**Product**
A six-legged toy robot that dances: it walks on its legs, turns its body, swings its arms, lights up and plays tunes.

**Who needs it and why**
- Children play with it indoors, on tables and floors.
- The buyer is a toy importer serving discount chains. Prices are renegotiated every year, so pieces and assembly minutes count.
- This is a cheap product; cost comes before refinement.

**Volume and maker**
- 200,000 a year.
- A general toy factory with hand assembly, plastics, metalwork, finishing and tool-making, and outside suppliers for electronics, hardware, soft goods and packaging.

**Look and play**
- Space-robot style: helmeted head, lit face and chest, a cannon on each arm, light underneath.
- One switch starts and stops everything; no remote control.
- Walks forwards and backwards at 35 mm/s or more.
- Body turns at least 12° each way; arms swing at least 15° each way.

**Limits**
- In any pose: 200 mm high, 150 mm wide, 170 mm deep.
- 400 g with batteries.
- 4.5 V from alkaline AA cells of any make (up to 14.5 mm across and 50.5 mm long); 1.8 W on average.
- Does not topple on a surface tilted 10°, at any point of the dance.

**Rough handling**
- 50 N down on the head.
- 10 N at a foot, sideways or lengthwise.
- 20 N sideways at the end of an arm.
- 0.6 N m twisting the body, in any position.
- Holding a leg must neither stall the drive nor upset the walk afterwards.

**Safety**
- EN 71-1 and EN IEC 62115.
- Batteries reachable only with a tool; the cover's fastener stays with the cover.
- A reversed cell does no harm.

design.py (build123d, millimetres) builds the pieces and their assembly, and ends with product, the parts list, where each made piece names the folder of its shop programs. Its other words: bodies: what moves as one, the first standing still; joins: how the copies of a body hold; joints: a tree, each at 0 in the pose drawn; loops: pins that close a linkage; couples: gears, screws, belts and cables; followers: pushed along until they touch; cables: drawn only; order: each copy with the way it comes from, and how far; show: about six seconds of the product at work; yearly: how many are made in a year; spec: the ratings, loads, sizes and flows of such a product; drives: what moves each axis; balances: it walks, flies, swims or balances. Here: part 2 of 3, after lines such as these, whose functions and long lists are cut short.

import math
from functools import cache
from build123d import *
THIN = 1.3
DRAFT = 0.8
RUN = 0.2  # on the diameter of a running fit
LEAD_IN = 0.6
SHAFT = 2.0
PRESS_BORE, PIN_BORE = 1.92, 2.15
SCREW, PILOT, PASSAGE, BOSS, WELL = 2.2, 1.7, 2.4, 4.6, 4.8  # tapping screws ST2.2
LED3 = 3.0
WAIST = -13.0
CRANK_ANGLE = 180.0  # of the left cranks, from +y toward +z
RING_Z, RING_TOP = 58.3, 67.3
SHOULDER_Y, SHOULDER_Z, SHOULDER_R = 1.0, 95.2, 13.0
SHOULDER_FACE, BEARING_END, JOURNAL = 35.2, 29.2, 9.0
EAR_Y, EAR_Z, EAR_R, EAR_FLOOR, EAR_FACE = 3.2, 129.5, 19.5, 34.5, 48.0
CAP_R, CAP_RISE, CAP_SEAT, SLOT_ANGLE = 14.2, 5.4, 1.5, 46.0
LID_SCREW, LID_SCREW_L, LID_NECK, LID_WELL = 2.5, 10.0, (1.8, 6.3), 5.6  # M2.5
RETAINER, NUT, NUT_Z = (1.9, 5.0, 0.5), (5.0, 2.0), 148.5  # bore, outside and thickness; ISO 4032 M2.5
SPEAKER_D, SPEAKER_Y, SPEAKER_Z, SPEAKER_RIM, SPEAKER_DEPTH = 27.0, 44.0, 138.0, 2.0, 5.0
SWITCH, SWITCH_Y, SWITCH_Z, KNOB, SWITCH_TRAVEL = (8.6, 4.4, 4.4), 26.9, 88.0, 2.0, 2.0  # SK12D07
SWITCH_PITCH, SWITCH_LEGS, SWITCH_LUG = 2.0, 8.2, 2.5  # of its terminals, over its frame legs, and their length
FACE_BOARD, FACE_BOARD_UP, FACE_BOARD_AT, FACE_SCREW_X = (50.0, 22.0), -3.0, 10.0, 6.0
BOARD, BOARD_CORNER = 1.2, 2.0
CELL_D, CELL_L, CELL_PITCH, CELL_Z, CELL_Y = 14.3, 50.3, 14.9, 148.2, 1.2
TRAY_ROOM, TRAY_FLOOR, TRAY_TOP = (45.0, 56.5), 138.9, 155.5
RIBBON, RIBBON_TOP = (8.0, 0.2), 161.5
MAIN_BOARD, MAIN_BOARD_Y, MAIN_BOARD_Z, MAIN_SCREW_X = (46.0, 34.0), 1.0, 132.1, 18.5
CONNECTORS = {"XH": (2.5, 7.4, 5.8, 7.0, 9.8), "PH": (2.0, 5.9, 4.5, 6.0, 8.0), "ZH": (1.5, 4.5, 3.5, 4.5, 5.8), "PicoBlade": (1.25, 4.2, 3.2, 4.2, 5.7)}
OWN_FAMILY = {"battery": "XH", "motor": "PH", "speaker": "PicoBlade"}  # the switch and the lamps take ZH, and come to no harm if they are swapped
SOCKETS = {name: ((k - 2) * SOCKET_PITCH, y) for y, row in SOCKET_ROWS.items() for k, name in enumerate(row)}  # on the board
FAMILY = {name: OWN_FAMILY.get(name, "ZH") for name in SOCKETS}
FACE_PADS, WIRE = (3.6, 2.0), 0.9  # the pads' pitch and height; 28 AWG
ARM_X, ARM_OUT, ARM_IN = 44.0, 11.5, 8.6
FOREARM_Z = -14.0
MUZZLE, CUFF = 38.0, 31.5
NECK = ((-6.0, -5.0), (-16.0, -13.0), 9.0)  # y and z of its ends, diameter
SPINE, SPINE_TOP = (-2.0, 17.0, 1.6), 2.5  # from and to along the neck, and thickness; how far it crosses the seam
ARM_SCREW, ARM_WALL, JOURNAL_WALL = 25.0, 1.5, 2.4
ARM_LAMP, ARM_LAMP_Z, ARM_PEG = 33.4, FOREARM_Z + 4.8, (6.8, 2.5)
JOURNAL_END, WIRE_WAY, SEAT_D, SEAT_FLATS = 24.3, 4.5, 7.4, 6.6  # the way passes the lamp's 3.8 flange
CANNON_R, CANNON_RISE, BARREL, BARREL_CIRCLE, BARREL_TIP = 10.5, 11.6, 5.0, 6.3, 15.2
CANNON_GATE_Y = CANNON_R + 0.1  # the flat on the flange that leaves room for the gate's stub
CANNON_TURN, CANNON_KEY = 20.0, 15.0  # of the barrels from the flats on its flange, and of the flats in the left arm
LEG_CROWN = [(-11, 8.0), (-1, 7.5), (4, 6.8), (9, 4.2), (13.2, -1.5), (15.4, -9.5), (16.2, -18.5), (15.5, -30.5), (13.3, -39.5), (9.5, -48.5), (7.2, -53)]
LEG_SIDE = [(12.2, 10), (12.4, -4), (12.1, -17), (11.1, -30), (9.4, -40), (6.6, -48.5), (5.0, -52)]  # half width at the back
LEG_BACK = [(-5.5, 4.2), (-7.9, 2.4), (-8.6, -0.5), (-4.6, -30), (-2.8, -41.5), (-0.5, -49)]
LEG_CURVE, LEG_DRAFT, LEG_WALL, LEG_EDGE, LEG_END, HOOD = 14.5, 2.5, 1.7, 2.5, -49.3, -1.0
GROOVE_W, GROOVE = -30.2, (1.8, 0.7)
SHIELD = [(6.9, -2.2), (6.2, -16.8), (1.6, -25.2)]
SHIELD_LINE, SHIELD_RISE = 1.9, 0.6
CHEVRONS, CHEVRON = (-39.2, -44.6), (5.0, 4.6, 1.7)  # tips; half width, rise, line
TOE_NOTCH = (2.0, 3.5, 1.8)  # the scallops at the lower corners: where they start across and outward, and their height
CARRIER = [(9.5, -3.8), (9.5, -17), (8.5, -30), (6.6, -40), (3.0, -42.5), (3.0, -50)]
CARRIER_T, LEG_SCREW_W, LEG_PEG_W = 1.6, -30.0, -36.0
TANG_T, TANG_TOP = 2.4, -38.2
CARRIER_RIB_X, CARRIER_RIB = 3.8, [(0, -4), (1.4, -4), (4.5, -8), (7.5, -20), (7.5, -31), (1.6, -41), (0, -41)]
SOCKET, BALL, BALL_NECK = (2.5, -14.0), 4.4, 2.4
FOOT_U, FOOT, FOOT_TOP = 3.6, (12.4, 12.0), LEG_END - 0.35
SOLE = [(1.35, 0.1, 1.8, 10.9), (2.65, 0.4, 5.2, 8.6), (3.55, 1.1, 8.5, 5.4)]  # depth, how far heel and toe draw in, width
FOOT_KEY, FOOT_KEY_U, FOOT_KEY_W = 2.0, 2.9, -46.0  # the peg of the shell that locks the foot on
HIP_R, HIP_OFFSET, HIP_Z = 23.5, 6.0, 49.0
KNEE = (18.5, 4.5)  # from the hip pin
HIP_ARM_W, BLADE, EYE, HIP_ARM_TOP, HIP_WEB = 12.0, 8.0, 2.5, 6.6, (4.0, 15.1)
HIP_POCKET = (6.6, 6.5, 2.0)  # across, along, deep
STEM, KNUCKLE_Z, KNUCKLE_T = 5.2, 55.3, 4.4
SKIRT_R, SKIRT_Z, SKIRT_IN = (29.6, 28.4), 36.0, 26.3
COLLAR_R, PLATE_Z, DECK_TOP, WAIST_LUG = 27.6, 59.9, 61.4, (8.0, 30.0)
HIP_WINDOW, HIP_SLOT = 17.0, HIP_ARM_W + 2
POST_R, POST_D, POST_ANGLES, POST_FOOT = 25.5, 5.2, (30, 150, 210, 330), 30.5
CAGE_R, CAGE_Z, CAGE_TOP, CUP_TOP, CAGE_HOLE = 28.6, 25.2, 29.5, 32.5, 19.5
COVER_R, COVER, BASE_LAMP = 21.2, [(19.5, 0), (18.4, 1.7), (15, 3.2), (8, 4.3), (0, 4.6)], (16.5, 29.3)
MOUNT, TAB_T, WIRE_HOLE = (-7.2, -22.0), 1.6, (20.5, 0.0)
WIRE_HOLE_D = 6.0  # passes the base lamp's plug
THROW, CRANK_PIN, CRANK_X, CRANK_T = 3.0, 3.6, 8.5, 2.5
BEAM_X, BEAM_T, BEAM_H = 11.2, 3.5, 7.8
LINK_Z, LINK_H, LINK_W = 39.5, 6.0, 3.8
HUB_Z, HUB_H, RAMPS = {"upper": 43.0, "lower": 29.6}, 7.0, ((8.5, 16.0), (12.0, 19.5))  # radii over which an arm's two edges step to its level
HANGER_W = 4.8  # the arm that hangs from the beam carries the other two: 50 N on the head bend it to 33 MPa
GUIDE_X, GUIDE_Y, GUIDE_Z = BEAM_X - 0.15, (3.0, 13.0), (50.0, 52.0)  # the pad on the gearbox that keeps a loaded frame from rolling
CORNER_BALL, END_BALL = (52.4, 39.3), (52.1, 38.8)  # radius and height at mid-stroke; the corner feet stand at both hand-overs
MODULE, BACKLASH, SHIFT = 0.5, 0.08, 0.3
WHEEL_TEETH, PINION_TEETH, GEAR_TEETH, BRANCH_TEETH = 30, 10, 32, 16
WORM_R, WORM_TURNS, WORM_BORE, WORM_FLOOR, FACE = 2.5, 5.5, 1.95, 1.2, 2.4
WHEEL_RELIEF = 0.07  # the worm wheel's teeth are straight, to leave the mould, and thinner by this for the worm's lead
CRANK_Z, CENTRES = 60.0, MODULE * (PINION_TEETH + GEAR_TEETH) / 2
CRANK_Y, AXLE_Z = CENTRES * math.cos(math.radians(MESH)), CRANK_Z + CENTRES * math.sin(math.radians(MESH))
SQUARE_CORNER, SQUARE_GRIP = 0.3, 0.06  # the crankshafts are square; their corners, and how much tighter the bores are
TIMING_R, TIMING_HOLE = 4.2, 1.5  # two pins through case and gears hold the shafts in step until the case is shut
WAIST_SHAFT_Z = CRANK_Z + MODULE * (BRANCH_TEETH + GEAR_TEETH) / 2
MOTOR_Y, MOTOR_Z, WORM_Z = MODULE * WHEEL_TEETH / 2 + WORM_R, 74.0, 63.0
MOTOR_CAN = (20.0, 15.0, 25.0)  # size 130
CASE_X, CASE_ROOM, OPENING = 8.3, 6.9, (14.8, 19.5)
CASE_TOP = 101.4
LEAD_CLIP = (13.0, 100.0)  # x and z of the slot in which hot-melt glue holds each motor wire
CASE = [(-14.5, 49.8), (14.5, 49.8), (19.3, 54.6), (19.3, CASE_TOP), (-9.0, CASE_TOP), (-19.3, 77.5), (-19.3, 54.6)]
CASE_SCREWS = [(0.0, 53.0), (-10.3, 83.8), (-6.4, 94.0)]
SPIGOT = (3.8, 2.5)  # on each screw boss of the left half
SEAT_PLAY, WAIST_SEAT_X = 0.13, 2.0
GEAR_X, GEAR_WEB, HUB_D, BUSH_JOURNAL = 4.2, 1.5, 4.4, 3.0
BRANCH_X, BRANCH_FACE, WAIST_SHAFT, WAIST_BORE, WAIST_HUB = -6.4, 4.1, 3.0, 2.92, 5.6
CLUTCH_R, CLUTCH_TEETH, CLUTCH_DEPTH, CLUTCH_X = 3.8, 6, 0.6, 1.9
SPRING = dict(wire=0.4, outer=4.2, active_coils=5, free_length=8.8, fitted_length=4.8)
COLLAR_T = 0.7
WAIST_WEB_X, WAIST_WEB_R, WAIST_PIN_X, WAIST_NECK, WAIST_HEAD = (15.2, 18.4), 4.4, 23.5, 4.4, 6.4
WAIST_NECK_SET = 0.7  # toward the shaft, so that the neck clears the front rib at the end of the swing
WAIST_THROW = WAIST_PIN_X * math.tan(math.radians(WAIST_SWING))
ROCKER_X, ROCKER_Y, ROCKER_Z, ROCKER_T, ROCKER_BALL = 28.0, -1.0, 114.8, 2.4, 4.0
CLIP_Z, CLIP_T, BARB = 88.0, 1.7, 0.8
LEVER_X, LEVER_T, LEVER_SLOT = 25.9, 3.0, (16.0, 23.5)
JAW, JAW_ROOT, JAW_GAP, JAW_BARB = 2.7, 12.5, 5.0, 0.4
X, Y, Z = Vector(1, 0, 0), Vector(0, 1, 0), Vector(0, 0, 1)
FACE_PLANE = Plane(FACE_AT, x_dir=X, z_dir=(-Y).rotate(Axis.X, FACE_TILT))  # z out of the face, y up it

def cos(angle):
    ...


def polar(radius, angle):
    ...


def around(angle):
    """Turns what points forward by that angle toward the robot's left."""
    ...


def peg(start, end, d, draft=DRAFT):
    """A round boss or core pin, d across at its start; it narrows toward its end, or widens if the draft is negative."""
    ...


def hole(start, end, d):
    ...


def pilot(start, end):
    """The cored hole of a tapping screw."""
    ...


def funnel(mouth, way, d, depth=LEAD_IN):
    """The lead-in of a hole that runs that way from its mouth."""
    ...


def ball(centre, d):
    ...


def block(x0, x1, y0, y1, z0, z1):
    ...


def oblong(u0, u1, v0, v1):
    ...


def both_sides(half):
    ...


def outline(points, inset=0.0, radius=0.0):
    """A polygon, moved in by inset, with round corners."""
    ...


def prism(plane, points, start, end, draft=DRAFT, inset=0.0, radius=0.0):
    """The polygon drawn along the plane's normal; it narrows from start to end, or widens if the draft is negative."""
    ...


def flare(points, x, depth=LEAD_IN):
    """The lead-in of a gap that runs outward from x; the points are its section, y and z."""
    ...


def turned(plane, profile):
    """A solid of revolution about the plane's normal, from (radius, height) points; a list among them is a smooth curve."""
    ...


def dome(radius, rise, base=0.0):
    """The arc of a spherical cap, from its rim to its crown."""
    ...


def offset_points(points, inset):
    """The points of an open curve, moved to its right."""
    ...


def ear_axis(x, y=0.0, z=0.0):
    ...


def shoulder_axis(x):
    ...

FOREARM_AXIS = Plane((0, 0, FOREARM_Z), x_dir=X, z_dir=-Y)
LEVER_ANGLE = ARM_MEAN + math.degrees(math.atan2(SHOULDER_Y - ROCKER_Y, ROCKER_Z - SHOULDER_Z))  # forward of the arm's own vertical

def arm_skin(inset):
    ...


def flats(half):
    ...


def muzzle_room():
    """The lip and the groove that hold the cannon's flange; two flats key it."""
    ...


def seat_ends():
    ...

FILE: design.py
def journal():
    """Hollow, for the lamp's wires; the lever clips into a groove with two flats, and so keeps the arm in."""
    start, stop = seat_ends()
    seat = hole((start, 0, 0), (stop, 0, 0), SEAT_D) & block(start, stop, -SEAT_FLATS / 2, SEAT_FLATS / 2, -5, 5)
    return peg((0.5 - ARM_IN, 0, 0), (JOURNAL_END - ARM_X, 0, 0), JOURNAL, 0.6) - (block(start, stop, -6, 6, -6, 6) - Rot(LEVER_ANGLE, 0, 0) * seat)


def wire_way():
    return peg((JOURNAL_WALL + 0.5 - ARM_IN, 0, 0), (JOURNAL_END - ARM_X - 1, 0, 0), WIRE_WAY, 0.6)


def arm_well():
    return peg((-2, -ARM_SCREW, FOREARM_Z), (-14, -ARM_SCREW, FOREARM_Z), WELL - 0.1, -DRAFT)


def spine(depth):
    """The rib of the inner half that stiffens the arm's neck; the wires lie above it."""
    (y0, z0), (y1, z1), _ = NECK
    start, stop, thick = SPINE
    return prism(Plane((0, y0, z0), x_dir=(0, y1 - y0, z1 - z0), z_dir=X), oblong(start, stop, 0.2 - thick / 2, 0.2 + thick / 2), SPINE_TOP, -depth, -0.6)


def arm_half(outer):
    side = 1 if outer else -1
    with BuildPart() as fittings:
        add(turned(FOREARM_AXIS, [(0, ARM_LAMP + 0.2), (1.2, ARM_LAMP + 0.2), (13, ARM_LAMP - 0.1), (13, MUZZLE), (0, MUZZLE)]))
        add(peg((-side, -ARM_SCREW, FOREARM_Z), (13 * side, -ARM_SCREW, FOREARM_Z), BOSS - 0.2 if outer else WELL + 2.4, -DRAFT))
        add(peg((-side, *ARM_PEG), (13 * side, *ARM_PEG), 3.8, -DRAFT))
        if not outer:
            add([spine(13), peg((JOURNAL_WALL - ARM_IN, 0, 0), (-13, 0, 0), 2 * SHOULDER_R, -DRAFT)])
    with BuildPart() as shell:
        add(arm_skin(0))
        add(turned(FOREARM_AXIS, [(11.65, CUFF), (12.6, CUFF - 0.9), (12.6, CUFF + 0.9)]), mode=Mode.SUBTRACT)
        add(arm_skin(ARM_WALL) - fittings.part, mode=Mode.SUBTRACT)
        add([muzzle_room(), hole((0, -ARM_LAMP + 2, ARM_LAMP_Z), (0, -MUZZLE, ARM_LAMP_Z), LED3 + 0.1)], mode=Mode.SUBTRACT)
        split(bisect_by=Plane.YZ, keep=Keep.TOP if outer else Keep.BOTTOM)
        if outer:
            add([pilot((0, -ARM_SCREW, FOREARM_Z), (8.2, -ARM_SCREW, FOREARM_Z)), hole((0, *ARM_PEG), (6, *ARM_PEG), 1.9)], mode=Mode.SUBTRACT)
        else:
            add([journal(), spine(0.5), hole((0, *ARM_PEG), (2.8, *ARM_PEG), 1.8)])
            add([wire_way(), arm_well(), hole((0, -ARM_SCREW, FOREARM_Z), (-3, -ARM_SCREW, FOREARM_Z), PASSAGE)], mode=Mode.SUBTRACT)
    return shell.part


def mirrored(piece):
    with BuildPart() as other_hand:
        add(piece.mirror(Plane.YZ))
    return other_hand.part


def make_left_outer_arm():
    return arm_half(True)


def make_left_inner_arm():
    return arm_half(False)


def make_right_outer_arm():
    return mirrored(arm_half(True))


def make_right_inner_arm():
    return mirrored(arm_half(False))


def cannon_body(inset):
    rim = CANNON_R - inset
    return turned(Plane.XY, [(0, -2.8 - inset), (rim + 0.05, -2.8 - inset), dome(rim - 0.05, rim - 0.4, CANNON_RISE - CANNON_R + 0.4)])


def barrels():
    return [polar(BARREL_CIRCLE, 45 + CANNON_TURN + 90 * k) for k in range(4)]


def make_cannon():
    with BuildPart() as cannon:
        add(cannon_body(0))
        add(hole((0, 0, -2.8), (0, 0, -1.5), 2 * CANNON_R + 1.3) & flats(CANNON_R + 0.1) & block(-15, 15, -15, CANNON_GATE_Y, -5, 0))
        add([peg((x, y, 2), (x, y, BARREL_TIP), BARREL + 0.3) for x, y in barrels()])
        fillet(cannon.edges().group_by(Axis.Z)[-1], 0.5)
        add(cannon_body(THIN), mode=Mode.SUBTRACT)
        add([peg((x, y, BARREL_TIP), (x, y, CANNON_RISE - 0.8), BARREL - 2.3) for x, y in barrels()], mode=Mode.SUBTRACT)
    return cannon.part


def make_shoulder_lever():
    """x runs outward and the fork points up; the jaws spread and click round at about 27 mN m when the arm is forced."""
    root, tip = LEVER_SLOT
    slot, grip, side = ROCKER_BALL / 2 + 0.1, SEAT_FLATS / 2 - 0.04, JAW_GAP / 2 + JAW
    with BuildPart() as lever:
        with BuildSketch(Plane.YZ):
            Polygon(*both_sides([(side - 0.4, -4.8), (side + 0.4, -2), (side + 0.4, 2), (side, 5), (side, JAW_ROOT + 1), (slot + 1.8, root), (slot + 1.8, tip)]), align=None)
            with BuildSketch(mode=Mode.PRIVATE) as seat:
                Circle(SEAT_D / 2 + 0.05)
                Rectangle(2 * grip, 2 * SEAT_D, mode=Mode.INTERSECT)
            add(seat.sketch, mode=Mode.SUBTRACT)
            Polygon(*both_sides([(grip + 0.4, -5), (grip - JAW_BARB, -2.9), (grip - JAW_BARB, 0)]), align=None, mode=Mode.SUBTRACT)
            with Locations((0, JAW_ROOT / 2)):
                RectangleRounded(JAW_GAP, JAW_ROOT, 1.5, mode=Mode.SUBTRACT)
            with Locations((0, tip)):
                RectangleRounded(2 * slot, 2 * (tip - root), 0.6, mode=Mode.SUBTRACT)
        extrude(amount=LEVER_T)
        add(flare(oblong(-slot, slot, root + 1, tip + 1), 0), mode=Mode.SUBTRACT)
    return lever.part


def make_rocker_post():
    """Clips over the gearbox; its two balls stay put while the torso twists."""
    inner, outer, bar = CASE_X + 0.05, CASE_X + 0.05 + CLIP_T, ROCKER_X - 6
    clip = [(inner, CASE_TOP), (inner, CLIP_Z), (inner - BARB, CLIP_Z), (inner - BARB, CLIP_Z - 0.6), (inner + 0.3, CLIP_Z - 2.6), (outer, CLIP_Z - 2.6)]
    with BuildPart() as post:
        add(prism(Plane.XZ, both_sides([*clip, (outer, ROCKER_Z - 8), (bar, ROCKER_Z - 1.5), (bar, ROCKER_Z + 1.5)]), -ROCKER_T / 2, ROCKER_T / 2, 0))
        add(hole((-ROCKER_X, 0, ROCKER_Z), (ROCKER_X, 0, ROCKER_Z), ROCKER_T - 0.1))
        add([ball((x, 0, ROCKER_Z), ROCKER_BALL) for x in (ROCKER_X, -ROCKER_X)])
    return post.part


# ================================================================ legs: x across, -y outward, z up
RADIAL = Plane(Vector(), x_dir=-Y, z_dir=-X)  # u outward, w up


@cache
def leg_crown(inset):
    """The arched front of the leg shell, and all behind it."""
    sections = []
    for t in (-13.5, 0, 13.5):
        points = [RADIAL.from_local_coords((u, w, t)) for u, w in offset_points(LEG_CROWN, inset * math.hypot(1, t / LEG_CURVE) + t * t / (2 * LEG_CURVE))]
        corner = RADIAL.from_local_coords((-14, -56, t))
        sections.append(Wire([Edge.make_spline(points, parameters=CROWN_STEPS), Edge.make_line(points[-1], corner), Edge.make_line(corner, points[0])]))
    return Solid.make_loft(sections)


CROWN_STEPS = [sum(math.dist(a, b) for a, b in zip(LEG_CROWN[:k], LEG_CROWN[1:])) for k in range(len(LEG_CROWN))]


@cache
def leg_sides(inset):
    """The flanks, which close in toward the front."""
    sections = []
    for u in (-12, 20):
        left = [Vector(t - inset - (u + 6) * math.tan(math.radians(LEG_DRAFT)), -u, w) for t, w in LEG_SIDE]
        right = [Vector(-p.X, p.Y, p.Z) for p in left]
        steps = [-w for _, w in LEG_SIDE]
        sections.append(Wire([Edge.make_spline(left, parameters=steps), Edge.make_line(left[-1], right[-1]), Edge.make_spline(right, parameters=steps), Edge.make_line(right[0], left[0])]))
    return Solid.make_loft(sections, ruled=True)


@cache
def leg_body(inset):
    with BuildPart() as body:
        add(leg_crown(inset) & leg_sides(inset))
        if inset < LEG_WALL:
            front = body.faces().sort_by(SortBy.AREA).filter_by(lambda face: abs(face.center().X) < 1 and face.geom_type != GeomType.PLANE)[-1]
            fillet(front.edges().sort_by(SortBy.LENGTH)[-2:], LEG_EDGE - inset)
    return body.part.solid()


def behind_leg():
    """All behind the shell's back edge and below its end."""
    return prism(RADIAL, [(-20, 12), (LEG_BACK[0][0] + 1.5, 12), *LEG_BACK, (20, LEG_END - 0.3), (20, -60), (-20, -60)], -20, 20, 0)


def hood_notch():
    return prism(Plane.XZ, oblong(-10.5, 10.5, -2, 12), HOOD, -14, -LEG_DRAFT)


def toe_notches():
    across, outward, rise = TOE_NOTCH
    low, top = LEG_END - 1, LEG_END + rise
    from_side = prism(RADIAL, [(outward - 1, low), (22, low), (22, top + 0.4), (outward + 3.6, top), (outward + 1.6, LEG_END + 0.5)], -12, 12, 0)
    front = [(across - 1, low - 1), (11, low - 1), (11, top + 1), (across + 3, top), (across + 1.4, LEG_END + 0.3)]
    return [from_side & prism(Plane.XZ, [(s * x, w) for x, w in front], 0, 21, -DRAFT) for s in (1, -1)]


def make_leg_shell():
    half, rise, line = CHEVRON
    width, depth = GROOVE
    socket_u, socket_w = SOCKET
    at = lambda u, w: (0, -u, w)
    back = CARRIER_T / 2
    with BuildPart() as posts:
        add(peg(at(socket_u - 0.9, socket_w), at(18, socket_w), BALL + 2.4, -0.6))
        add(peg(at(back, LEG_SCREW_W), at(18, LEG_SCREW_W), BOSS - 0.2, -0.6))
        add(peg(at(back, LEG_PEG_W), at(18, LEG_PEG_W), 3.2, -0.6))
        add(peg(at(FOOT_KEY_U, FOOT_KEY_W), at(18, FOOT_KEY_W), FOOT_KEY - RUN, -0.6))
        add(peg(at(socket_u - 1, socket_w), at(14.2, socket_w), BALL + RUN + 0.03, 0.55), mode=Mode.SUBTRACT)
        add(prism(Plane.XZ, oblong(-0.45, 0.45, socket_w - 2.6, socket_w + 2.6), socket_u + BALL / 2 + 0.1, 15, -0.6))
        add(peg(at(0, LEG_SCREW_W), at(13, LEG_SCREW_W), PILOT + 0.05, 0.5), mode=Mode.SUBTRACT)
    with BuildPart() as shell:
        add(leg_body(0))
        add(prism(Plane.XZ, oblong(-15, 15, GROOVE_W - width / 2, GROOVE_W + width / 2), -8, 20, -DRAFT, inset=0.2) - leg_body(depth), mode=Mode.SUBTRACT)
        border = prism(Plane.XZ, both_sides(SHIELD), 9, 19, 2, inset=-0.2, radius=1.8) - prism(Plane.XZ, both_sides(SHIELD), 8, 20, -2, inset=SHIELD_LINE + 0.2, radius=0.5)
        add((border & leg_crown(-SHIELD_RISE)) - leg_crown(0.3))
        for tip in CHEVRONS:
            vee = [(0, tip), (half, tip + rise), (half, tip + rise + line), (0, tip + line), (-half, tip + rise + line), (-half, tip + rise)]
            add(prism(Plane.XZ, vee, 7, 18, -2, inset=0.15) - leg_crown(0.4), mode=Mode.SUBTRACT)
        add(leg_body(LEG_WALL) - posts.part, mode=Mode.SUBTRACT)
        add([behind_leg(), hood_notch()], mode=Mode.SUBTRACT)
        add(toe_notches(), mode=Mode.SUBTRACT)
        add(hole(at(back, LEG_PEG_W), at(-back - 0.4, LEG_PEG_W), 2))
    return shell.part


def make_leg_carrier():
    socket_w, back = SOCKET[1], CARRIER_T / 2
    with BuildPart() as carrier:
        with BuildSketch(Plane.XZ):
            Polygon(*both_sides(CARRIER)[::-1], align=None)
            with Locations((0, socket_w - 1)):
                SlotOverall(9, BALL_NECK + 0.7, rotation=90, mode=Mode.SUBTRACT)
            with Locations((0, socket_w - 6)):
                Circle(BALL / 2 + 0.25, mode=Mode.SUBTRACT)
            with Locations((0, LEG_SCREW_W)):
                Circle(PASSAGE / 2, mode=Mode.SUBTRACT)
            with Locations((0, LEG_PEG_W)):
                Circle(1.1, mode=Mode.SUBTRACT)
        extrude(amount=back, both=True)
        with BuildSketch(RADIAL):
            Circle(EYE)
            Polygon((-EYE + 0.2, -1), (-back, -7), (back, -7), (EYE - 0.2, -1), align=None)
            Circle(PIN_BORE / 2, mode=Mode.SUBTRACT)
        extrude(amount=BLADE / 2, both=True)
        add(prism(Plane.XZ, both_sides([(CARRIER_RIB_X + 0.5, TANG_TOP), (CARRIER_RIB_X + 0.5, CARRIER_RIB[-1][1]), *CARRIER[-2:]]), 0, TANG_T - back, 0))
        for s in (1, -1):
            add(prism(Plane.XZ, oblong(s * CARRIER_RIB_X, s * (CARRIER_RIB_X + THIN), -45, 0), 0.5, 9, 0.6) & prism(RADIAL, CARRIER_RIB, -10, 10, 0))
    return carrier.part


def foot_cores():
    """The slot that grips the carrier's tang, and a pocket in front of it."""
    half, end = CARRIER[-1]
    slot = oblong(0.03 - half, half - 0.03, CARRIER_T / 2 - TANG_T + 0.04, CARRIER_T / 2 - 0.04)
    return [prism(Plane.XY, slot, end, end + 3, 0), prism(Plane.XY, slot, end + 3, -42, -1), prism(Plane.XY, oblong(-2.4, 2.4, -4.1, 0.1 - FOOT_KEY_U), FOOT_TOP, -42, -1)]


def foot_key_hole():
    return hole((0, -FOOT_KEY_U, FOOT_KEY_W), (0, -40, FOOT_KEY_W), FOOT_KEY)


def make_foot_tip():
    """The sole is lowest at its heel, so that a leg's height changes little as it spreads."""
    wide, deep = FOOT
    plan = lambda w, d, z, u: Pos(0, -u, z) * outline(oblong(-w / 2, w / 2, -d / 2, d / 2), radius=0.38 * min(w, d))
    with BuildPart() as foot:
        add(Solid.make_loft([plan(w, deep - heel - toe, FOOT_TOP - down, FOOT_U + (heel - toe) / 2) for down, heel, toe, w in [(0, 0, 0, wide), *SOLE]]))
        add(Solid.make_loft([plan(9.2, 7.4, FOOT_TOP, 1.6), plan(8.8, 7.0, CARRIER[-2][1] - 0.5, 1.6)]))
        add([*foot_cores(), foot_key_hole()], mode=Mode.SUBTRACT)
    return foot.part


def make_hip_knuckle():
    """About its upright axis, at the height of the hip pin."""
    shoulder, top = KNUCKLE_Z - HIP_Z, DECK_TOP + 0.2 - HIP_Z
    half = [(0, BLADE / 2), (EYE - 0.3, BLADE / 2), (EYE - 0.05, BLADE / 2 - 0.3)]
    eye = [*[(r, -x) for r, x in half], (EYE, 0), *half[::-1]]
    with BuildPart() as knuckle:
        with BuildSketch(RADIAL):
            Polygon((-2.4, shoulder - 1), (-2.4, shoulder - 3), (HIP_OFFSET - 1.3, -2), (HIP_OFFSET + 1, 2.2), (2.4, shoulder - 1), align=None)
        extrude(amount=KNUCKLE_T / 2, both=True)
        add(turned(Plane.YZ.shift_origin((0, -HIP_OFFSET, 0)), eye))
        add(hole((-BLADE, -HIP_OFFSET, 0), (BLADE, -HIP_OFFSET, 0), PIN_BORE), mode=Mode.SUBTRACT)
        add(turned(Plane.XY, [(0, shoulder - 1.4), (STEM / 2 + 0.75, shoulder - 1.2), (STEM / 2 + 0.75, shoulder), (STEM / 2, shoulder),
                              (STEM / 2, top - 0.3), (STEM / 2 - 0.3, top), (PILOT / 2, top), (PILOT / 2, top - 7), (0, top - 7)]))
    return knuckle.part


def make_hip_arm():
    """A block with a pocket on top, which forks round knuckle and carrier; the origin is the hip pin."""
    u, w = KNEE
    inside, middle = BLADE / 2 + 0.15, sum(HIP_WEB) / 2
    across, along, deep = HIP_POCKET
    web = prism(RADIAL, [(HIP_WEB[0] + 0.1, -3), (HIP_WEB[1] - 0.1, -3), (HIP_WEB[1], w), (HIP_WEB[1] - 0.1, 10), (HIP_WEB[0] + 0.1, 10), (HIP_WEB[0], w)], -10, 10, 0)
    with BuildPart() as arm:
        with BuildSketch(RADIAL):
            Polygon((-EYE, 0), (EYE, 0), (EYE + 2.5, w - EYE), (u, w - EYE), (u, w + EYE), (u - 3, HIP_ARM_TOP), (0.5, HIP_ARM_TOP), (-EYE - 0.1, w), align=None)
            with Locations((0, 0), KNEE):
                Circle(EYE)
        extrude(amount=HIP_ARM_W, both=True)
        add(prism(Plane.XZ, both_sides([(HIP_ARM_W / 2 - 0.1, -3), (HIP_ARM_W / 2, w), (HIP_ARM_W / 2 - 0.1, 8)]), -5, 25, 0), mode=Mode.INTERSECT)
        add(prism(Plane.XZ, both_sides([(inside + 0.1, -3), (inside, w), (inside, 9)]), -5, 25, 0) - web, mode=Mode.SUBTRACT)
        add(prism(Plane.XY, oblong(-across / 2, across / 2, -middle - along / 2, along / 2 - middle), HIP_ARM_TOP - deep, 8, -2, radius=0.5), mode=Mode.SUBTRACT)
        add([hole((-HIP_ARM_W, -a, b), (HIP_ARM_W, -a, b), PRESS_BORE) for a, b in ((0, 0), KNEE)], mode=Mode.SUBTRACT)
    return arm.part


# ================================================================ base
def posts():
    return [polar(POST_R, angle - 90) for angle in POST_ANGLES]


def mounts():
    return [MOUNT, (-MOUNT[0], -MOUNT[1])]


def post_cores():
    return [peg((x, y, DECK_TOP + 1), (x, y, POST_FOOT + 9.8), 3.0, 0.6) for x, y in posts()]


def stem_bores():
    bore = peg((0, -HIP_R, DECK_TOP + 0.1), (0, -HIP_R, KNUCKLE_Z - 0.1), STEM + RUN - 0.1, -0.55) + funnel((0, -HIP_R, KNUCKLE_Z), Z, STEM + RUN, 0.3)
    return [around(60 * k) * bore for k in range(6)]


def make_deck():
    """The collar, the undersides of its lugs and the shoulder that the torso rests on are greased."""
    shoulder = RING_Z - 0.05
    guide = [(0, PLATE_Z + 0.5), (0.08, GUIDE_Z[0] + 2.5), (1, GUIDE_Z[0]), (1.65, GUIDE_Z[0]), (1.8, PLATE_Z + 0.5)]  # outside each frame's beam, with a lead-in below
    with BuildPart() as deck:
        add(turned(Plane.XY, [(0, DECK_TOP), (COLLAR_R - 0.05, DECK_TOP), (COLLAR_R, shoulder), (SKIRT_R[0], shoulder),
                              (SKIRT_R[1], SKIRT_Z), (SKIRT_IN + 0.35, SKIRT_Z), (SKIRT_IN, PLATE_Z), (0, PLATE_Z)]))
        for k in range(6):
            half = (HIP_WINDOW if k % 3 else HIP_SLOT) / 2
            add(around(60 * k) * prism(Plane.XY, oblong(-half, half, -33, -20), shoulder - 1.5, SKIRT_Z - 1, -DRAFT), mode=Mode.SUBTRACT)
            if k % 3:
                add(around(60 * k) * (block(-half + 0.1, half - 0.1, -33, -20, 50, PLATE_Z) - hole((0, 0, 45), (0, 0, 65), 2 * COLLAR_R + 0.02)), mode=Mode.SUBTRACT)
                add(around(60 * k) * block(-WAIST_LUG[0] / 2, WAIST_LUG[0] / 2, -WAIST_LUG[1], -25, PLATE_Z + 0.15, DECK_TOP))
            add(around(60 * k) * peg((0, -HIP_R, KNUCKLE_Z), (0, -HIP_R, PLATE_Z + 0.5), STEM + 2.4, -DRAFT))
        rebate = turned(Plane.XY, oblong(COLLAR_R - 0.3, 35, shoulder - 0.5, 70))
        add([peg((x, y, PLATE_Z + 0.5), (x, y, POST_FOOT), POST_D + 0.5, 0.62) - rebate for x, y in posts()])
        add([peg((x, y, DECK_TOP - 0.5), (x, y, PLATE_Z + 5.5), BOSS) for x, y in mounts()])
        add([prism(Plane.XZ, [(s * (OPENING[0] + x), z) for x, z in guide], -9, 9, 0) & prism(Plane.XY, oblong(-20, 20, -8.5, 8.5), PLATE_Z + 1, GUIDE_Z[0] - 1) for s in (1, -1)])
        add(prism(Plane.XY, oblong(-OPENING[0], OPENING[0], -OPENING[1], OPENING[1]), PLATE_Z - 0.01, DECK_TOP + 1, 0, radius=2), mode=Mode.SUBTRACT)
        add(stem_bores(), mode=Mode.SUBTRACT)
        add(post_cores(), mode=Mode.SUBTRACT)
        add([pilot((x, y, POST_FOOT), (x, y, POST_FOOT + 8.4)) for x, y in posts()], mode=Mode.SUBTRACT)
        add([hole((x, y, PLATE_Z - 1), (x, y, 70), PILOT) for x, y in mounts()], mode=Mode.SUBTRACT)
        add(hole((*WIRE_HOLE, 58), (*WIRE_HOLE, 63), WIRE_HOLE_D), mode=Mode.SUBTRACT)
    return deck.part


def cage_recesses():
    return [peg((x, y, CAGE_Z - 1), (x, y, POST_FOOT - 1.8), WELL) for x, y in posts()]


def make_cage():
    floor, (lamp_x, lamp_z) = CAGE_Z + 1.2, BASE_LAMP
    with BuildPart() as cage:
        add(turned(Plane.XY, [(CAGE_HOLE, floor), (COVER_R + 0.1, floor), (COVER_R + 0.1, CAGE_Z), (CAGE_R, CAGE_Z),
                              (CAGE_R - 0.1, CAGE_TOP), (CAGE_R - 1.5, CAGE_TOP), (CAGE_R - 1.6, floor + 1), (CAGE_HOLE, floor + 1.2)]))
        add([peg((x, y, CAGE_Z), (x, y, CUP_TOP), POST_D + 2.5) for x, y in posts()])
        add([block(lamp_x, CAGE_HOLE + 1, -2, 2, floor, floor + 1.3), hole((lamp_x, 0, floor), (lamp_x, 0, lamp_z), LED3 + 2.4)])
        add(cage_recesses(), mode=Mode.SUBTRACT)
        add([hole((x, y, POST_FOOT), (x, y, CUP_TOP), POST_D + 0.05) for x, y in posts()], mode=Mode.SUBTRACT)
        add([hole((x, y, CAGE_Z), (x, y, CUP_TOP), PASSAGE) for x, y in posts()], mode=Mode.SUBTRACT)
        add(hole((lamp_x, 0, CAGE_Z), (lamp_x, 0, CUP_TOP), LED3 + 0.1), mode=Mode.SUBTRACT)
    return cage.part


def cover_curve(inset):
    return [(max(r, 0) if k < len(COVER) - 1 else 0, z) for k, (r, z) in enumerate(offset_points([(r, -depth) for r, depth in COVER], inset))]


def make_lamp_cover():
    inner = cover_curve(1.2)
    with BuildPart() as cover:
        add(turned(Plane.XY, [(inner[0][0], 1.2), (COVER_R, 1.2), (COVER_R, 0), cover_curve(0), inner[::-1]]))
    return cover.part


def tripod_stations(level, k):
    """Along arm k: radius, middle height, half height, half width."""
    reach, z = CORNER_BALL if k else END_BALL
    hub, link, way = HUB_Z[level], (LINK_H / 2, LINK_W / 2), math.copysign(1, LINK_Z - HUB_Z[level])
    stations = []
    for r in sorted([1.5, *RAMPS[0], *RAMPS[1]]):
        shares = [min(max((r - start) / (stop - start), 0), 1) for start, stop in RAMPS]
        ahead, behind = ((hub + s * HUB_H / 2) * (1 - share) + (LINK_Z + s * LINK_H / 2) * share for s, share in zip((way, -way), shares))
        stations.append((r, (ahead + behind) / 2, abs(ahead - behind) / 2, (HANGER_W if k == 1 and r < RAMPS[1][1] else LINK_W) / 2))
    return [*stations, (30, LINK_Z, *link), (reach - 11, z, *link), (reach - 4, z, BALL_NECK / 2 + 0.1, BALL_NECK / 2), (reach - 0.8, z, BALL_NECK / 2 - 0.1, BALL_NECK / 2)]


def under_arm(level, k):
    """All below the middle line of arm k."""
    line = [(r, z) for r, z, _, _ in tripod_stations(level, k)]
    return around(120 * k) * prism(RADIAL, [(-4, line[0][1]), *line[1:-2], (70, line[-1][1]), (70, 10), (-4, 10)], -8, 8, 0)


def beam_underside():
    return [(4.0, 30), (3.2, CRANK_Z - 5.5), (-CRANK_Y - 1.6, CRANK_Z - BEAM_H / 2), (-CRANK_Y - BEAM_H / 2, CRANK_Z - 1.6)]


def tripod(level):
    """Three arms with ball ends, and a beam that rides on two crank pins; drawn at mid-stroke."""
    reach, top = CRANK_Y + BEAM_H / 2, CRANK_Z + BEAM_H / 2
    with BuildPart() as frame:
        add(prism(Plane.YZ, [*beam_underside(), (0.1 - reach, CRANK_Z + 1.6), (-CRANK_Y - 1.6, top),
                             (CRANK_Y + 1.6, top), (reach - 0.3, CRANK_Z + 1.6), (reach + 0.1, 30)], BEAM_X - 1, BEAM_X + 5, 0))
        half = [(BEAM_T / 2 + (CRANK_Z - 4 - z) * math.tan(math.radians(0.55)), z) for z in (30, top)]
        add(Pos(BEAM_X + BEAM_T / 2, 0, 0) * prism(Plane.XZ, both_sides(half), -20, 20, 0), mode=Mode.INTERSECT)
        add(under_arm(level, 1), mode=Mode.SUBTRACT)
        add([hole((BEAM_X - 1, y, CRANK_Z), (BEAM_X + 5, y, CRANK_Z), CRANK_PIN + RUN) for y in (CRANK_Y, -CRANK_Y)], mode=Mode.SUBTRACT)
        for k in range(3):
            stations = tripod_stations(level, k)
            sections = [Wire.make_polygon([(t, -r, z + up) for t, up in both_sides([(0.9 * w, -h), (w, 0), (0.9 * w, h)])]) for r, z, h, w in stations]
            add(around(120 * k) * Solid.make_loft(sections, ruled=True))
            radius, z = END_BALL if k == 0 else CORNER_BALL
            add(around(120 * k) * ball((0, -radius, z), BALL))
        add(hole((0, 0, HUB_Z[level] - HUB_H / 2 - 0.05), (0, 0, HUB_Z[level] + HUB_H / 2 + 0.05), HANGER_W + 1))
    return frame.part


def make_upper_tripod():
    return tripod("upper")


def make_lower_tripod():
    return tripod("lower")


# ================================================================ gearbox
def case_prism(inset, depth):
    return prism(Plane.YZ, CASE, 0, depth, inset=inset, radius=3 - inset)


def mount_tab(side):
    x, y = abs(MOUNT[0]), abs(MOUNT[1]) * side
    tab = prism(Plane.YZ, oblong(y - 3.2 * side, y + 2.4 * side, PLATE_Z - TAB_T, PLATE_Z), x - 2.9, x + 2.4, 0.6)
    return tab - prism(Plane.XY, [(x - 1.2, y - 1), (x + 3, y - 1.3), (x + 3, y + 1.3), (x - 1.2, y + 1)], 55, 65, 0, inset=-0.15)


def motor_tail_hole():
    return hole((0, MOTOR_Y, CASE_TOP - 3), (0, MOTOR_Y, CASE_TOP + 1), 10.1)

def gearbox_half(left):
    """Drawn on the left side; the shafts run greased in plain seats, none faster than 300 rpm."""
    near, far, top = MOTOR_Y - MOTOR_CAN[1] / 2 - 0.1, MOTOR_Y + MOTOR_CAN[1] / 2 + 0.1, MOTOR_Z + MOTOR_CAN[2]
    guide, side = ROCKER_T / 2 + 0.05, 1 if left else -1
    seats = [(CASE_ROOM, CRANK_Y, CRANK_Z, HUB_D), (CASE_ROOM, -CRANK_Y, CRANK_Z, HUB_D), (CASE_ROOM, 0, AXLE_Z, SHAFT),
             (WAIST_SEAT_X if left else CASE_ROOM, -CRANK_Y, WAIST_SHAFT_Z, WAIST_SHAFT)]
    spigot, reach = SPIGOT
    with BuildPart() as half:
        add(case_prism(0, CASE_X))
        add(case_prism(THIN, CASE_ROOM), mode=Mode.SUBTRACT)
        add([peg((0, y, z), (CASE_ROOM + 0.2, y, z), BOSS if left else spigot + 2, -DRAFT) for y, z in CASE_SCREWS])
        if left:
            add([turned(Plane.YZ.shift_origin((0, y, z)), [(0, 0), (spigot / 2, 0), (spigot / 2 - 0.03, 0.4 - reach), (spigot / 2 - 0.4, -reach), (0, -reach)]) for y, z in CASE_SCREWS])
            add(peg((WAIST_SEAT_X, -CRANK_Y, WAIST_SHAFT_Z), (CASE_ROOM + 0.2, -CRANK_Y, WAIST_SHAFT_Z), WAIST_SHAFT + 2.6, -DRAFT))
            add([hole((CASE_ROOM, y - TIMING_R, CRANK_Z), (CASE_X, y - TIMING_R, CRANK_Z), TIMING_HOLE) for y in (CRANK_Y, -CRANK_Y)], mode=Mode.SUBTRACT)
        else:
            add([peg((0, y, z), (reach + 0.2, y, z), spigot + 0.06) for y, z in CASE_SCREWS], mode=Mode.SUBTRACT)
        add(prism(Plane.YZ, oblong(near - 1.2, near - 0.1, MOTOR_Z + 0.5, top + 1.6), 0, CASE_ROOM + 0.2, -0.6))
        add(prism(Plane.YZ, oblong(MOTOR_Y - 4.2, far + 0.8, MOTOR_Z - 1.3, MOTOR_Z - 0.1), 0, CASE_ROOM + 0.2, -0.6))
        add([mount_tab(side), block(CASE_X - 0.5, GUIDE_X, *(side * y for y in GUIDE_Y), *GUIDE_Z)])
        add([prism(Plane.YZ, oblong(MOTOR_Y + s * WIRE / 2, MOTOR_Y + s * 1.8, LEAD_CLIP[1], CASE_TOP - 0.2), CASE_X - 0.5, LEAD_CLIP[0], 0.6) for s in (1, -1)])
        add(block(CASE_ROOM - 0.3, CASE_X + 1, near, far, MOTOR_Z - 0.05, top + 0.05), mode=Mode.SUBTRACT)
        add([hole((0, MOTOR_Y, MOTOR_Z - 2), (0, MOTOR_Y, MOTOR_Z + 1), 6.1), motor_tail_hole()], mode=Mode.SUBTRACT)
        add([peg((CASE_X, y, z), (x, y, z), d + SEAT_PLAY, -0.55) + funnel((x, y, z), X, d + SEAT_PLAY, 0.3) for x, y, z, d in seats], mode=Mode.SUBTRACT)
        add([peg((-reach, y, z), (CASE_X + 0.1, y, z), (PILOT if left else PASSAGE) + 0.17, 0.6) for y, z in CASE_SCREWS], mode=Mode.SUBTRACT)
        add([block(CASE_X - 0.5, CASE_X + CLIP_T, ROCKER_Y + s * guide, ROCKER_Y + s * (guide + 1.1), CLIP_Z + 1, CASE_TOP - 0.5) for s in (1, -1)])
        add(block(CASE_ROOM - 0.3, CASE_X + 1, ROCKER_Y - guide, ROCKER_Y + guide, CLIP_Z - 2.8, CLIP_Z + 0.05), mode=Mode.SUBTRACT)
    return half.part


def make_left_gearbox_half():
    return gearbox_half(True)


def make_right_gearbox_half():
    return mirrored(gearbox_half(False))


def teeth(count, shift=0.0, relief=0.0):
    """An involute gear of 20 degrees, with a tooth on +x."""
    pitch = MODULE * count / 2
    base, tip, root = pitch * cos(20), pitch + MODULE * (1 + shift), pitch - MODULE * (1.25 - shift)
    involute = lambda r: math.tan(math.acos(min(base / r, 1))) - math.acos(min(base / r, 1))
    thickness = MODULE * (math.pi / 2 + 2 * shift * math.tan(math.radians(20))) - BACKLASH / 2 - relief
    half = lambda r: math.degrees(thickness / (2 * pitch) + involute(pitch) - involute(r))
    radii, edges = (root, (max(root, base) + tip) / 2, tip), []
    for k in range(count):
        middle = 360 * k / count
        rising, falling = [polar(r, middle - half(r)) for r in radii], [polar(r, middle + half(r)) for r in radii[::-1]]
        edges += [Edge.make_three_point_arc(*rising), Edge.make_line(rising[-1], falling[0]), Edge.make_three_point_arc(*falling),
                  Edge.make_line(falling[-1], polar(root, middle + 360 / count - half(root)))]
    return Face(Wire(edges))


def spur_gear(face, hub_d):
    """Teeth from z = 0 up, with a web at the top."""
    with BuildPart() as gear:
        extrude(teeth(GEAR_TEETH, -SHIFT), amount=face, dir=Z)
        add(turned(Plane.XY, [(hub_d / 2 + 0.2, face - GEAR_WEB), (hub_d / 2, 0), (hub_d / 2, -0.1), (6, -0.1), (5.8, face - GEAR_WEB)]), mode=Mode.SUBTRACT)
    return gear.part


def square_bore(start, end):
    """Grips a crankshaft; it has a lead-in at its start."""
    half, way = (SHAFT - SQUARE_GRIP) / 2, math.copysign(1, end - start)
    square = oblong(-half, half, -half, half)
    mouth = Solid.make_loft([Pos(0, 0, start + way * z) * outline(square, -grow, SQUARE_CORNER + grow) for z, grow in ((0, 0.25), (0.3, 0))], ruled=True)
    return mouth + prism(Plane.XY, square, start + way * 0.3, end, 0, radius=SQUARE_CORNER)


def sleeve(shoulder, end):
    """From the middle of a crankshaft, where it meets the other one, out to a journal that the crank stops on."""
    r, way = HUB_D / 2, math.copysign(1, end)
    return turned(Plane.XY, [(0, 0), (r - 0.07, 0), (r, shoulder), (r, end - way * 0.3), (r - 0.3, end), (0, end)])


def make_gear():
    """z is the gearbox's x."""
    with BuildPart() as gear:
        add(Pos(0, 0, GEAR_X) * spur_gear(FACE, HUB_D - 0.2))
        add(sleeve(GEAR_X + FACE, CRANK_X))
        add([square_bore(0, CRANK_X), hole((-TIMING_R, 0, 0), (-TIMING_R, 0, CRANK_X), TIMING_HOLE)], mode=Mode.SUBTRACT)
    return gear.part


def make_waist_gear():
    with BuildPart() as gear:
        add(spur_gear(BRANCH_FACE, WAIST_HUB))
        add(hole((0, 0, -0.3), (0, 0, 0.1), WAIST_HUB))
        add(hole((0, 0, -0.3), (0, 0, BRANCH_FACE), WAIST_BORE), mode=Mode.SUBTRACT)
    return gear.part


def make_branch_pinion():
    with BuildPart() as pinion:
        extrude(Pos(0, 0, BRANCH_X - 0.3) * teeth(BRANCH_TEETH, SHIFT), amount=BRANCH_FACE + 0.3, dir=Z)
        add(sleeve(BRANCH_X - 0.3, -CRANK_X))
        add(square_bore(0, -CRANK_X), mode=Mode.SUBTRACT)
    return pinion.part


def make_shaft_bush():
    """Takes the branch pinion's place on the rear crankshaft."""
    with BuildPart() as bush:
        add(sleeve(BUSH_JOURNAL - CRANK_X, -CRANK_X))
        add(square_bore(0, -CRANK_X), mode=Mode.SUBTRACT)
    return bush.part


def clutch_teeth(grow):
    vee = [(-CLUTCH_DEPTH - grow - 0.1, CLUTCH_X - 0.1), (CLUTCH_DEPTH + grow + 0.1, CLUTCH_X - 0.1), (0.1, CLUTCH_X + CLUTCH_DEPTH + grow - 0.1), (-0.1, CLUTCH_X + CLUTCH_DEPTH + grow - 0.1)]
    return [Rot(0, 0, 360 * k / CLUTCH_TEETH) * prism(Plane.YZ, vee, 1.8 - 2 * grow, CLUTCH_R - 0.2 + 8 * grow, 0) for k in range(CLUTCH_TEETH)]


def make_worm_wheel():
    """Turns freely on its axle; the ridges on its face are one half of the slip clutch."""
    with BuildPart() as wheel:
        extrude(teeth(WHEEL_TEETH, relief=WHEEL_RELIEF), amount=FACE / 2, both=True)
        add([hole((0, 0, 0), (0, 0, CLUTCH_X), 2 * CLUTCH_R), hole((0, 0, 0), (0, 0, -FACE / 2 - 0.8), 3.1)])
        add(clutch_teeth(0))
        add(hole((0, 0, -5), (0, 0, 5), SHAFT + 0.1), mode=Mode.SUBTRACT)
    return wheel.part


def make_clutch_pinion():
    flange = GEAR_X - 0.5
    with BuildPart() as pinion:
        add(hole((0, 0, CLUTCH_X), (0, 0, flange), 2 * CLUTCH_R))
        extrude(Pos(0, 0, flange) * teeth(PINION_TEETH, SHIFT), amount=CASE_ROOM - 0.2 - flange, dir=Z)
        add(clutch_teeth(0.05), mode=Mode.SUBTRACT)
        add(hole((0, 0, 0), (0, 0, 8), PRESS_BORE), mode=Mode.SUBTRACT)
    return pinion.part


WORM_LEAD = math.pi * MODULE


def make_worm():
    """Single start, right hand."""
    tip, root, flank = WORM_R + MODULE, WORM_R - 1.25 * MODULE, math.tan(math.radians(20))
    half = lambda r: (WORM_LEAD / 4 - BACKLASH / 4 + (WORM_R - r) * flank) / WORM_LEAD * 360
    with BuildSketch() as section:
        with BuildLine():
            ThreePointArc(polar(tip, -half(tip)), polar(tip, 0), polar(tip, half(tip)))
            ThreePointArc(polar(root, half(root)), polar(root, 180), polar(root, -half(root)))
            for side in (1, -1):
                Spline([polar(r, side * half(r)) for r in (root + (tip - root) * k / 4 for k in range(5))])
        make_face()
    half_turn = Solid.extrude_linear_with_rotation(section.face(), Vector(), Z * WORM_LEAD / 2, 180)
    with BuildPart() as worm:
        add([Pos(0, 0, k * WORM_LEAD / 2) * Rot(0, 0, 180 * k) * half_turn for k in range(round(2 * WORM_TURNS))])
        add(hole((0, 0, WORM_FLOOR), (0, 0, 12), WORM_BORE), mode=Mode.SUBTRACT)
    return worm.part


def make_leg_crank():
    """Stops on the end of a journal; on the left it points to its gear's timing hole, on the right away from it."""
    with BuildPart() as crank:
        with BuildSketch():
            with Locations((THROW / 2 - 0.1, 0)):
                SlotCenterToCenter(THROW - 0.2, 5)
        extrude(amount=CRANK_T)
        add(peg((THROW, 0, CRANK_T), (THROW, 0, BEAM_X + BEAM_T - CRANK_X - 0.1), CRANK_PIN, 0.55))
        chamfer(crank.edges().group_by(Axis.Z)[-1], 0.3)
        add(square_bore(0, CRANK_T), mode=Mode.SUBTRACT)
    return crank.part


def make_waist_crank():
    """x runs outward along its shaft; the barrel on its pin runs between two ribs of the right shell.
    At dead centre the clutch cannot give way: 1.2 N m on the torso then bend web and pin to half their yield."""
    inner, outer = WAIST_WEB_X
    r, neck = WAIST_HEAD / 2, WAIST_THROW - WAIST_NECK_SET
    with BuildPart() as crank:
        with BuildSketch(Plane.YZ.offset(inner)):
            Circle(WAIST_WEB_R)
            with Locations((0, neck)):
                Circle(WAIST_NECK / 2 + 0.05)
            make_hull()
        extrude(amount=outer - inner)
        add(prism(Plane.XY, [(inner, 0), (inner + 0.07, -5), (outer - 0.07, -5), (outer, 0), (outer - 0.07, 5), (inner + 0.07, 5)], -10, 10, 0), mode=Mode.INTERSECT)
        add(turned(Plane.YZ, [(0, CRANK_X), (WAIST_HUB / 2, CRANK_X), (WAIST_WEB_R - 0.6, inner + 0.3), (0, inner + 0.3)]))
        barrel = [(math.sqrt(r * r - x * x), WAIST_PIN_X + x) for x in (-1.15, 0, 1.3)]
        add(hole((inner + 0.5, 0, neck), (WAIST_PIN_X, 0, neck), WAIST_NECK))
        add(turned(Plane.YZ.shift_origin((0, 0, WAIST_THROW)), [(0, barrel[0][1] - 0.1), barrel, (r - 1.2, WAIST_PIN_X + 2), (0, WAIST_PIN_X + 2)]))
        add(hole((CRANK_X, 0, 0), (inner, 0, 0), WAIST_BORE), mode=Mode.SUBTRACT)
    return crank.part


def pin(length, d=SHAFT, point=0.2):
    # Round pins are knurled under every hub and eye that is pressed on; drawn smooth
    with BuildPart() as wire:
        Cylinder(d / 2, length)
        chamfer(wire.edges().filter_by(GeomType.CIRCLE), point)
    return wire.part


CRANKSHAFT_L, WAIST_SHAFT_L, AXLE_L = 2 * (CRANK_X + CRANK_T), CASE_X + WAIST_WEB_X[0] - 0.5, 2 * CASE_X
COLLAR_X = -FACE / 2 - SPRING["fitted_length"]


def make_crankshaft():
    """Square, so that it clocks gear and cranks; the hubs on it are its journals."""
    with BuildPart() as shaft:
        with BuildSketch():
            RectangleRounded(SHAFT, SHAFT, SQUARE_CORNER)
        extrude(amount=CRANKSHAFT_L / 2, both=True)
        add(pin(CRANKSHAFT_L, SHAFT * math.sqrt(2), LEAD_IN), mode=Mode.INTERSECT)
    return shaft.part


def make_waist_shaft():
    return pin(WAIST_SHAFT_L, WAIST_SHAFT)


def make_hip_pin():
    return pin(HIP_ARM_W)


def make_clutch_axle():
    with BuildPart() as axle:
        add(pin(AXLE_L))
        add(hole((0, 0, COLLAR_X), (0, 0, COLLAR_X - COLLAR_T), SPRING["outer"]))
    return axle.part


def make_clutch_spring():
    with BuildPart() as spring:
        with BuildSketch():
            Circle(SPRING["outer"] / 2)
            Circle(SPRING["outer"] / 2 - SPRING["wire"], mode=Mode.SUBTRACT)
        extrude(amount=SPRING["fitted_length"])
    return spring.part


# ================================================================ bought parts
def make_motor():
    """Shaft along +z from the front face; the tags and the suppression capacitors are on its round sides."""
    across, thick, length = MOTOR_CAN
    with BuildPart() as motor:
        with BuildSketch():
            Circle(across / 2)
            Rectangle(across + 1, thick, mode=Mode.INTERSECT)
        extrude(amount=-length)
        add([hole((0, 0, 0), (0, 0, 1.6), 6), hole((0, 0, -length), (0, 0, -length - 2), 10)])
        for s in (1, -1):
            add(block(s * 9.5, s * 12, -1, 1, 2.2 - length, 2.5 - length))
            add(hole((s * 9.5, 0, 6 - length), (s * 11.4, 0, 6 - length), 4))
        add(hole((0, 0, 2), (0, 0, -length - 1), SHAFT + 0.06), mode=Mode.SUBTRACT)
    return motor.part


def make_motor_shaft():
    with BuildPart() as shaft:
        add(hole((0, 0, 9.5), (0, 0, -MOTOR_CAN[2] - 0.9), SHAFT))
    return shaft.part


def make_speaker():
    with BuildPart() as speaker:
        add(turned(Plane.XY, [(0, -0.8), (11.5, -0.3), (11.5, 0), (SPEAKER_D / 2, 0), (SPEAKER_D / 2, -SPEAKER_RIM), (7, -SPEAKER_RIM), (7, -SPEAKER_DEPTH), (0, -SPEAKER_DEPTH)]))
    return speaker.part


def make_switch():
    """Its face is y = 0, and its three terminals and two frame legs point down."""
    length, high, deep = SWITCH
    with BuildPart() as switch:
        add(block(-length / 2, length / 2, -deep, 0, -high / 2, high / 2))
        add([block(k * SWITCH_PITCH - 0.25, k * SWITCH_PITCH + 0.25, -deep / 2 - 0.15, 0.15 - deep / 2, -high / 2 - SWITCH_LUG, 0) for k in (-1, 0, 1)])
        add([block(s * SWITCH_LEGS / 2 - 0.2, s * SWITCH_LEGS / 2 + 0.2, -deep / 2 - 0.6, 0.6 - deep / 2, -high / 2 - SWITCH_LUG, 0) for s in (1, -1)])
        add(block(-KNOB - SWITCH_TRAVEL / 2, KNOB + SWITCH_TRAVEL / 2, -2, -0.4, -1.55, 1.55), mode=Mode.SUBTRACT)
        add(block(-(KNOB + SWITCH_TRAVEL) / 2, (KNOB + SWITCH_TRAVEL) / 2, -1, 1, -KNOB / 2 - 0.05, KNOB / 2 + 0.05), mode=Mode.SUBTRACT)
    return switch.part


def make_switch_knob():
    with BuildPart() as knob:
        add(block(-KNOB + 0.1, KNOB - 0.1, -1.95, -0.45, -1.5, 1.5))
        add(block(-KNOB / 2, KNOB / 2, -1, 5, -KNOB / 2, KNOB / 2))
    return knob.part


def make_lamp():
    with BuildPart() as lamp:
        add(turned(Plane.XY, [(0, 0), (1.9, 0), (1.9, 1), (LED3 / 2, 1), dome(LED3 / 2, 1.5, 3.66)]))
        add([block(x - 0.25, x + 0.25, -0.25, 0.25, -4, 0) for x in (1.25, -1.25)])
    return lamp.part


def make_cell():
    with BuildPart() as cell:
        r = CELL_D / 2
        add(turned(Plane.XY, [(0, 0), (r - 0.4, 0), (r, 0.5), (r, 48.6), (r - 0.4, 49.1), (2.55, 49.1), (2.55, CELL_L), (0, CELL_L)]))
    return cell.part


def make_screw(length, washer=False):
    head = [(3.2, 0), (3.2, 0.6), (2, 0.6), (1.5, 1.7), (0, 1.7)] if washer else [(2.1, 0), (2.1, 1.06), (1.4, 1.83), (0, 1.83)]
    with BuildPart() as screw:
        add(turned(Plane.XY, [(0, -length), (0.2, -length), (SCREW / 2, 1.76 - length), (SCREW / 2, 0), *head]))
        add([block(-1, 1, -0.25, 0.25, 0.8, 2), block(-0.25, 0.25, -1, 1, 0.8, 2)], mode=Mode.SUBTRACT)
    return screw.part


def make_lid_screw():
    neck, length = LID_NECK
    r = LID_SCREW / 2
    with BuildPart() as screw:
        add(turned(Plane.XY, [(0, -LID_SCREW_L), (r - 0.35, -LID_SCREW_L), (r, 0.35 - LID_SCREW_L), (r, -length), (neck / 2, -length), (neck / 2, 0),
                              (2.5, 0), (2.5, 0.9), (1.45, 2.1), (0, 2.1)]))
        add([block(-1.2, 1.2, -0.25, 0.25, 0.8, 2.2), block(-0.25, 0.25, -1.2, 1.2, 0.8, 2.2)], mode=Mode.SUBTRACT)
    return screw.part


def make_retainer():
    bore, outside, thick = RETAINER
    with BuildPart() as washer:
        with BuildSketch():
            Circle(outside / 2)
            Circle(bore / 2, mode=Mode.SUBTRACT)
        extrude(amount=thick)
    return washer.part


def make_nut():
    with BuildPart() as nut:
        with BuildSketch():
            RegularPolygon(NUT[0] / 2, 6, major_radius=False)
            Circle(LID_SCREW / 2, mode=Mode.SUBTRACT)
        extrude(amount=NUT[1])
    return nut.part


def make_ribbon():
    """Glued to the tray's floor under the left cell; its free end stands up beside the right one, and pulls the cells out."""
    wide, thick = RIBBON
    bend = CELL_D / 2 + 0.05
    with BuildPart() as ribbon:
        with BuildSketch(Plane.XZ):
            with Locations((-CELL_PITCH, TRAY_FLOOR + thick + bend)):
                Circle(bend + thick)
                Circle(bend, mode=Mode.SUBTRACT)
                Rectangle(2 * bend, 2 * bend, align=(Align.MAX, Align.MAX), mode=Mode.INTERSECT)
                with Locations((-bend, 0)):
                    Rectangle(thick, RIBBON_TOP - TRAY_FLOOR - thick - bend, align=(Align.MAX, Align.MIN))
                with Locations((0, -bend)):
                    Rectangle(2 * CELL_PITCH + 6, thick, align=(Align.MIN, Align.MAX))
        extrude(amount=wide / 2, both=True)
    return ribbon.part


def header(family):
    _, long, wide, high, _ = CONNECTORS[family]
    x, y = long / 2 - 0.5, wide / 2 - 0.5
    with BuildPart() as socket:
        Box(long, wide, high, align=(Align.CENTER, Align.CENTER, Align.MIN))
        add([block(-x, x, -y, y, 1.4, high), block(-0.8, 0.8, 0, wide, 1.4, high)], mode=Mode.SUBTRACT)
    return socket.part


def housing(family):
    """Grips in its socket; the rib is its key."""
    _, long, wide, _, top = CONNECTORS[family]
    x, y = long / 2 - 0.48, wide / 2 - 0.48
    with BuildPart() as plug:
        add([block(-x, x, -y, y, 1.4, top), block(-0.7, 0.7, 0, wide / 2, 1.6, top), block(-long / 2, long / 2, -y, y, top - 1, top)])
    return plug.part


def make_socket():
    return header("ZH")


def make_plug():
    return housing("ZH")


def make_battery_socket():
    return header(FAMILY["battery"])


def make_battery_plug():
    return housing(FAMILY["battery"])


def make_motor_socket():
    return header(FAMILY["motor"])


def make_motor_plug():
    return housing(FAMILY["motor"])


def make_speaker_socket():
    return header(FAMILY["speaker"])


def make_speaker_plug():
    return housing(FAMILY["speaker"])


def aim(point, way, across=None):
    return Plane(point, x_dir=across, z_dir=way).location


def spot(place, *point):
    return [round(v, 4) for v in (place * Pos(*point)).position]


def heading(place, *way):
    return [round(v, 6) for v in (place * Pos(*way)).position - place.position]


def on_shaft(x, y, z, angle=0.0):
    """A wheel's z along +x, turned by angle from +y toward +z."""
    return Plane.YZ.offset(x).shift_origin((x, y, z)).location * Rot(0, 0, angle)


def meshing(angle, count, other_count, toward):
    """The angle of a gear that lies in the direction toward from one that stands at angle."""
    return toward + 180 - (180 - count * (toward - angle)) / other_count


TWIST = Rot(0, 0, WAIST)
SIDES = {"left": 1, "right": -1}
CRANK_OFFSET = Vector(0, *polar(THROW, CRANK_ANGLE))
TRIPOD_AT = {"upper": Pos(CRANK_OFFSET), "lower": Pos(-CRANK_OFFSET) * around(180)}
LEGS = ["front", "front left", "rear left", "rear", "rear right", "front right"]


def leg_pose(k):
    """Knuckle, hip arm and leg of the k-th leg from the front, and the centre of its ball."""
    radius, z = CORNER_BALL if k % 3 else END_BALL
    centre = (around(60 * k) * Pos(0, -radius, z)).position + CRANK_OFFSET * (-1) ** k
    hip = around(60 * k) * Pos(0, -HIP_R, HIP_Z)
    seen = (hip.inverse() * Pos(centre)).position
    u, w = math.hypot(seen.X, seen.Y) - HIP_OFFSET, seen.Z
    span, thigh, shin = math.hypot(u, w), math.hypot(*KNEE), math.hypot(*SOCKET)
    rise = math.atan2(w, u) + math.acos((span**2 + thigh**2 - shin**2) / (2 * span * thigh))
    lift = math.degrees(rise - math.atan2(KNEE[1], KNEE[0]))
    spread = math.degrees(math.atan2(w - thigh * math.sin(rise), u - thigh * math.cos(rise)) - math.atan2(SOCKET[1], SOCKET[0]))
    knuckle = hip * around(math.degrees(math.atan2(seen.X, -seen.Y)))
    arm = knuckle * Pos(0, -HIP_OFFSET, 0) * Rot(-lift, 0, 0)
    return knuckle, arm, arm * Pos(0, -KNEE[0], KNEE[1]) * Rot(lift - spread, 0, 0), centre


def arm_lift(side, waist):
    """The lever leans toward its ball of the rocker post."""
    seen = Vector(side * ROCKER_X, ROCKER_Y, ROCKER_Z).rotate(Axis.Z, -waist)
    return LEVER_ANGLE + math.degrees(math.atan2(seen.Y - SHOULDER_Y, ROCKER_Z - SHOULDER_Z))


KNUCKLES, HIP_ARMS, SHINS, BALLS = zip(*[leg_pose(k) for k in range(6)])
ARMS = [TWIST * Pos(shoulder_axis(side * ARM_X)) * Rot(-arm_lift(side, WAIST), 0, 0) for side in SIDES.values()]
LEVERS = [arm * Rot(LEVER_ANGLE, 0, 0) * around(turn) * Pos(LEVER_X - ARM_X, 0, 0) for arm, turn in zip(ARMS, (0, 180))]
EARS = [TWIST * on_shaft(*ear_axis(EAR_FLOOR)), TWIST * on_shaft(*ear_axis(-EAR_FLOOR), 2 * SLOT_ANGLE) * Rot(180, 0, 0)]
FACE_PLACE = TWIST * FACE_PLANE.location
FACE_BOARD_PLACE = FACE_PLACE * Pos(0, FACE_BOARD_UP, -FACE_BOARD_AT - BOARD)
MAIN_BOARD_PLACE = TWIST * Pos(0, MAIN_BOARD_Y, MAIN_BOARD_Z) * Rot(0, 180, 0)
SOCKET_PLACES = {name: MAIN_BOARD_PLACE * Pos(x, y, BOARD) for name, (x, y) in SOCKETS.items()}
SIGNAL_LEADS = [name for name in SOCKETS if name not in OWN_FAMILY]
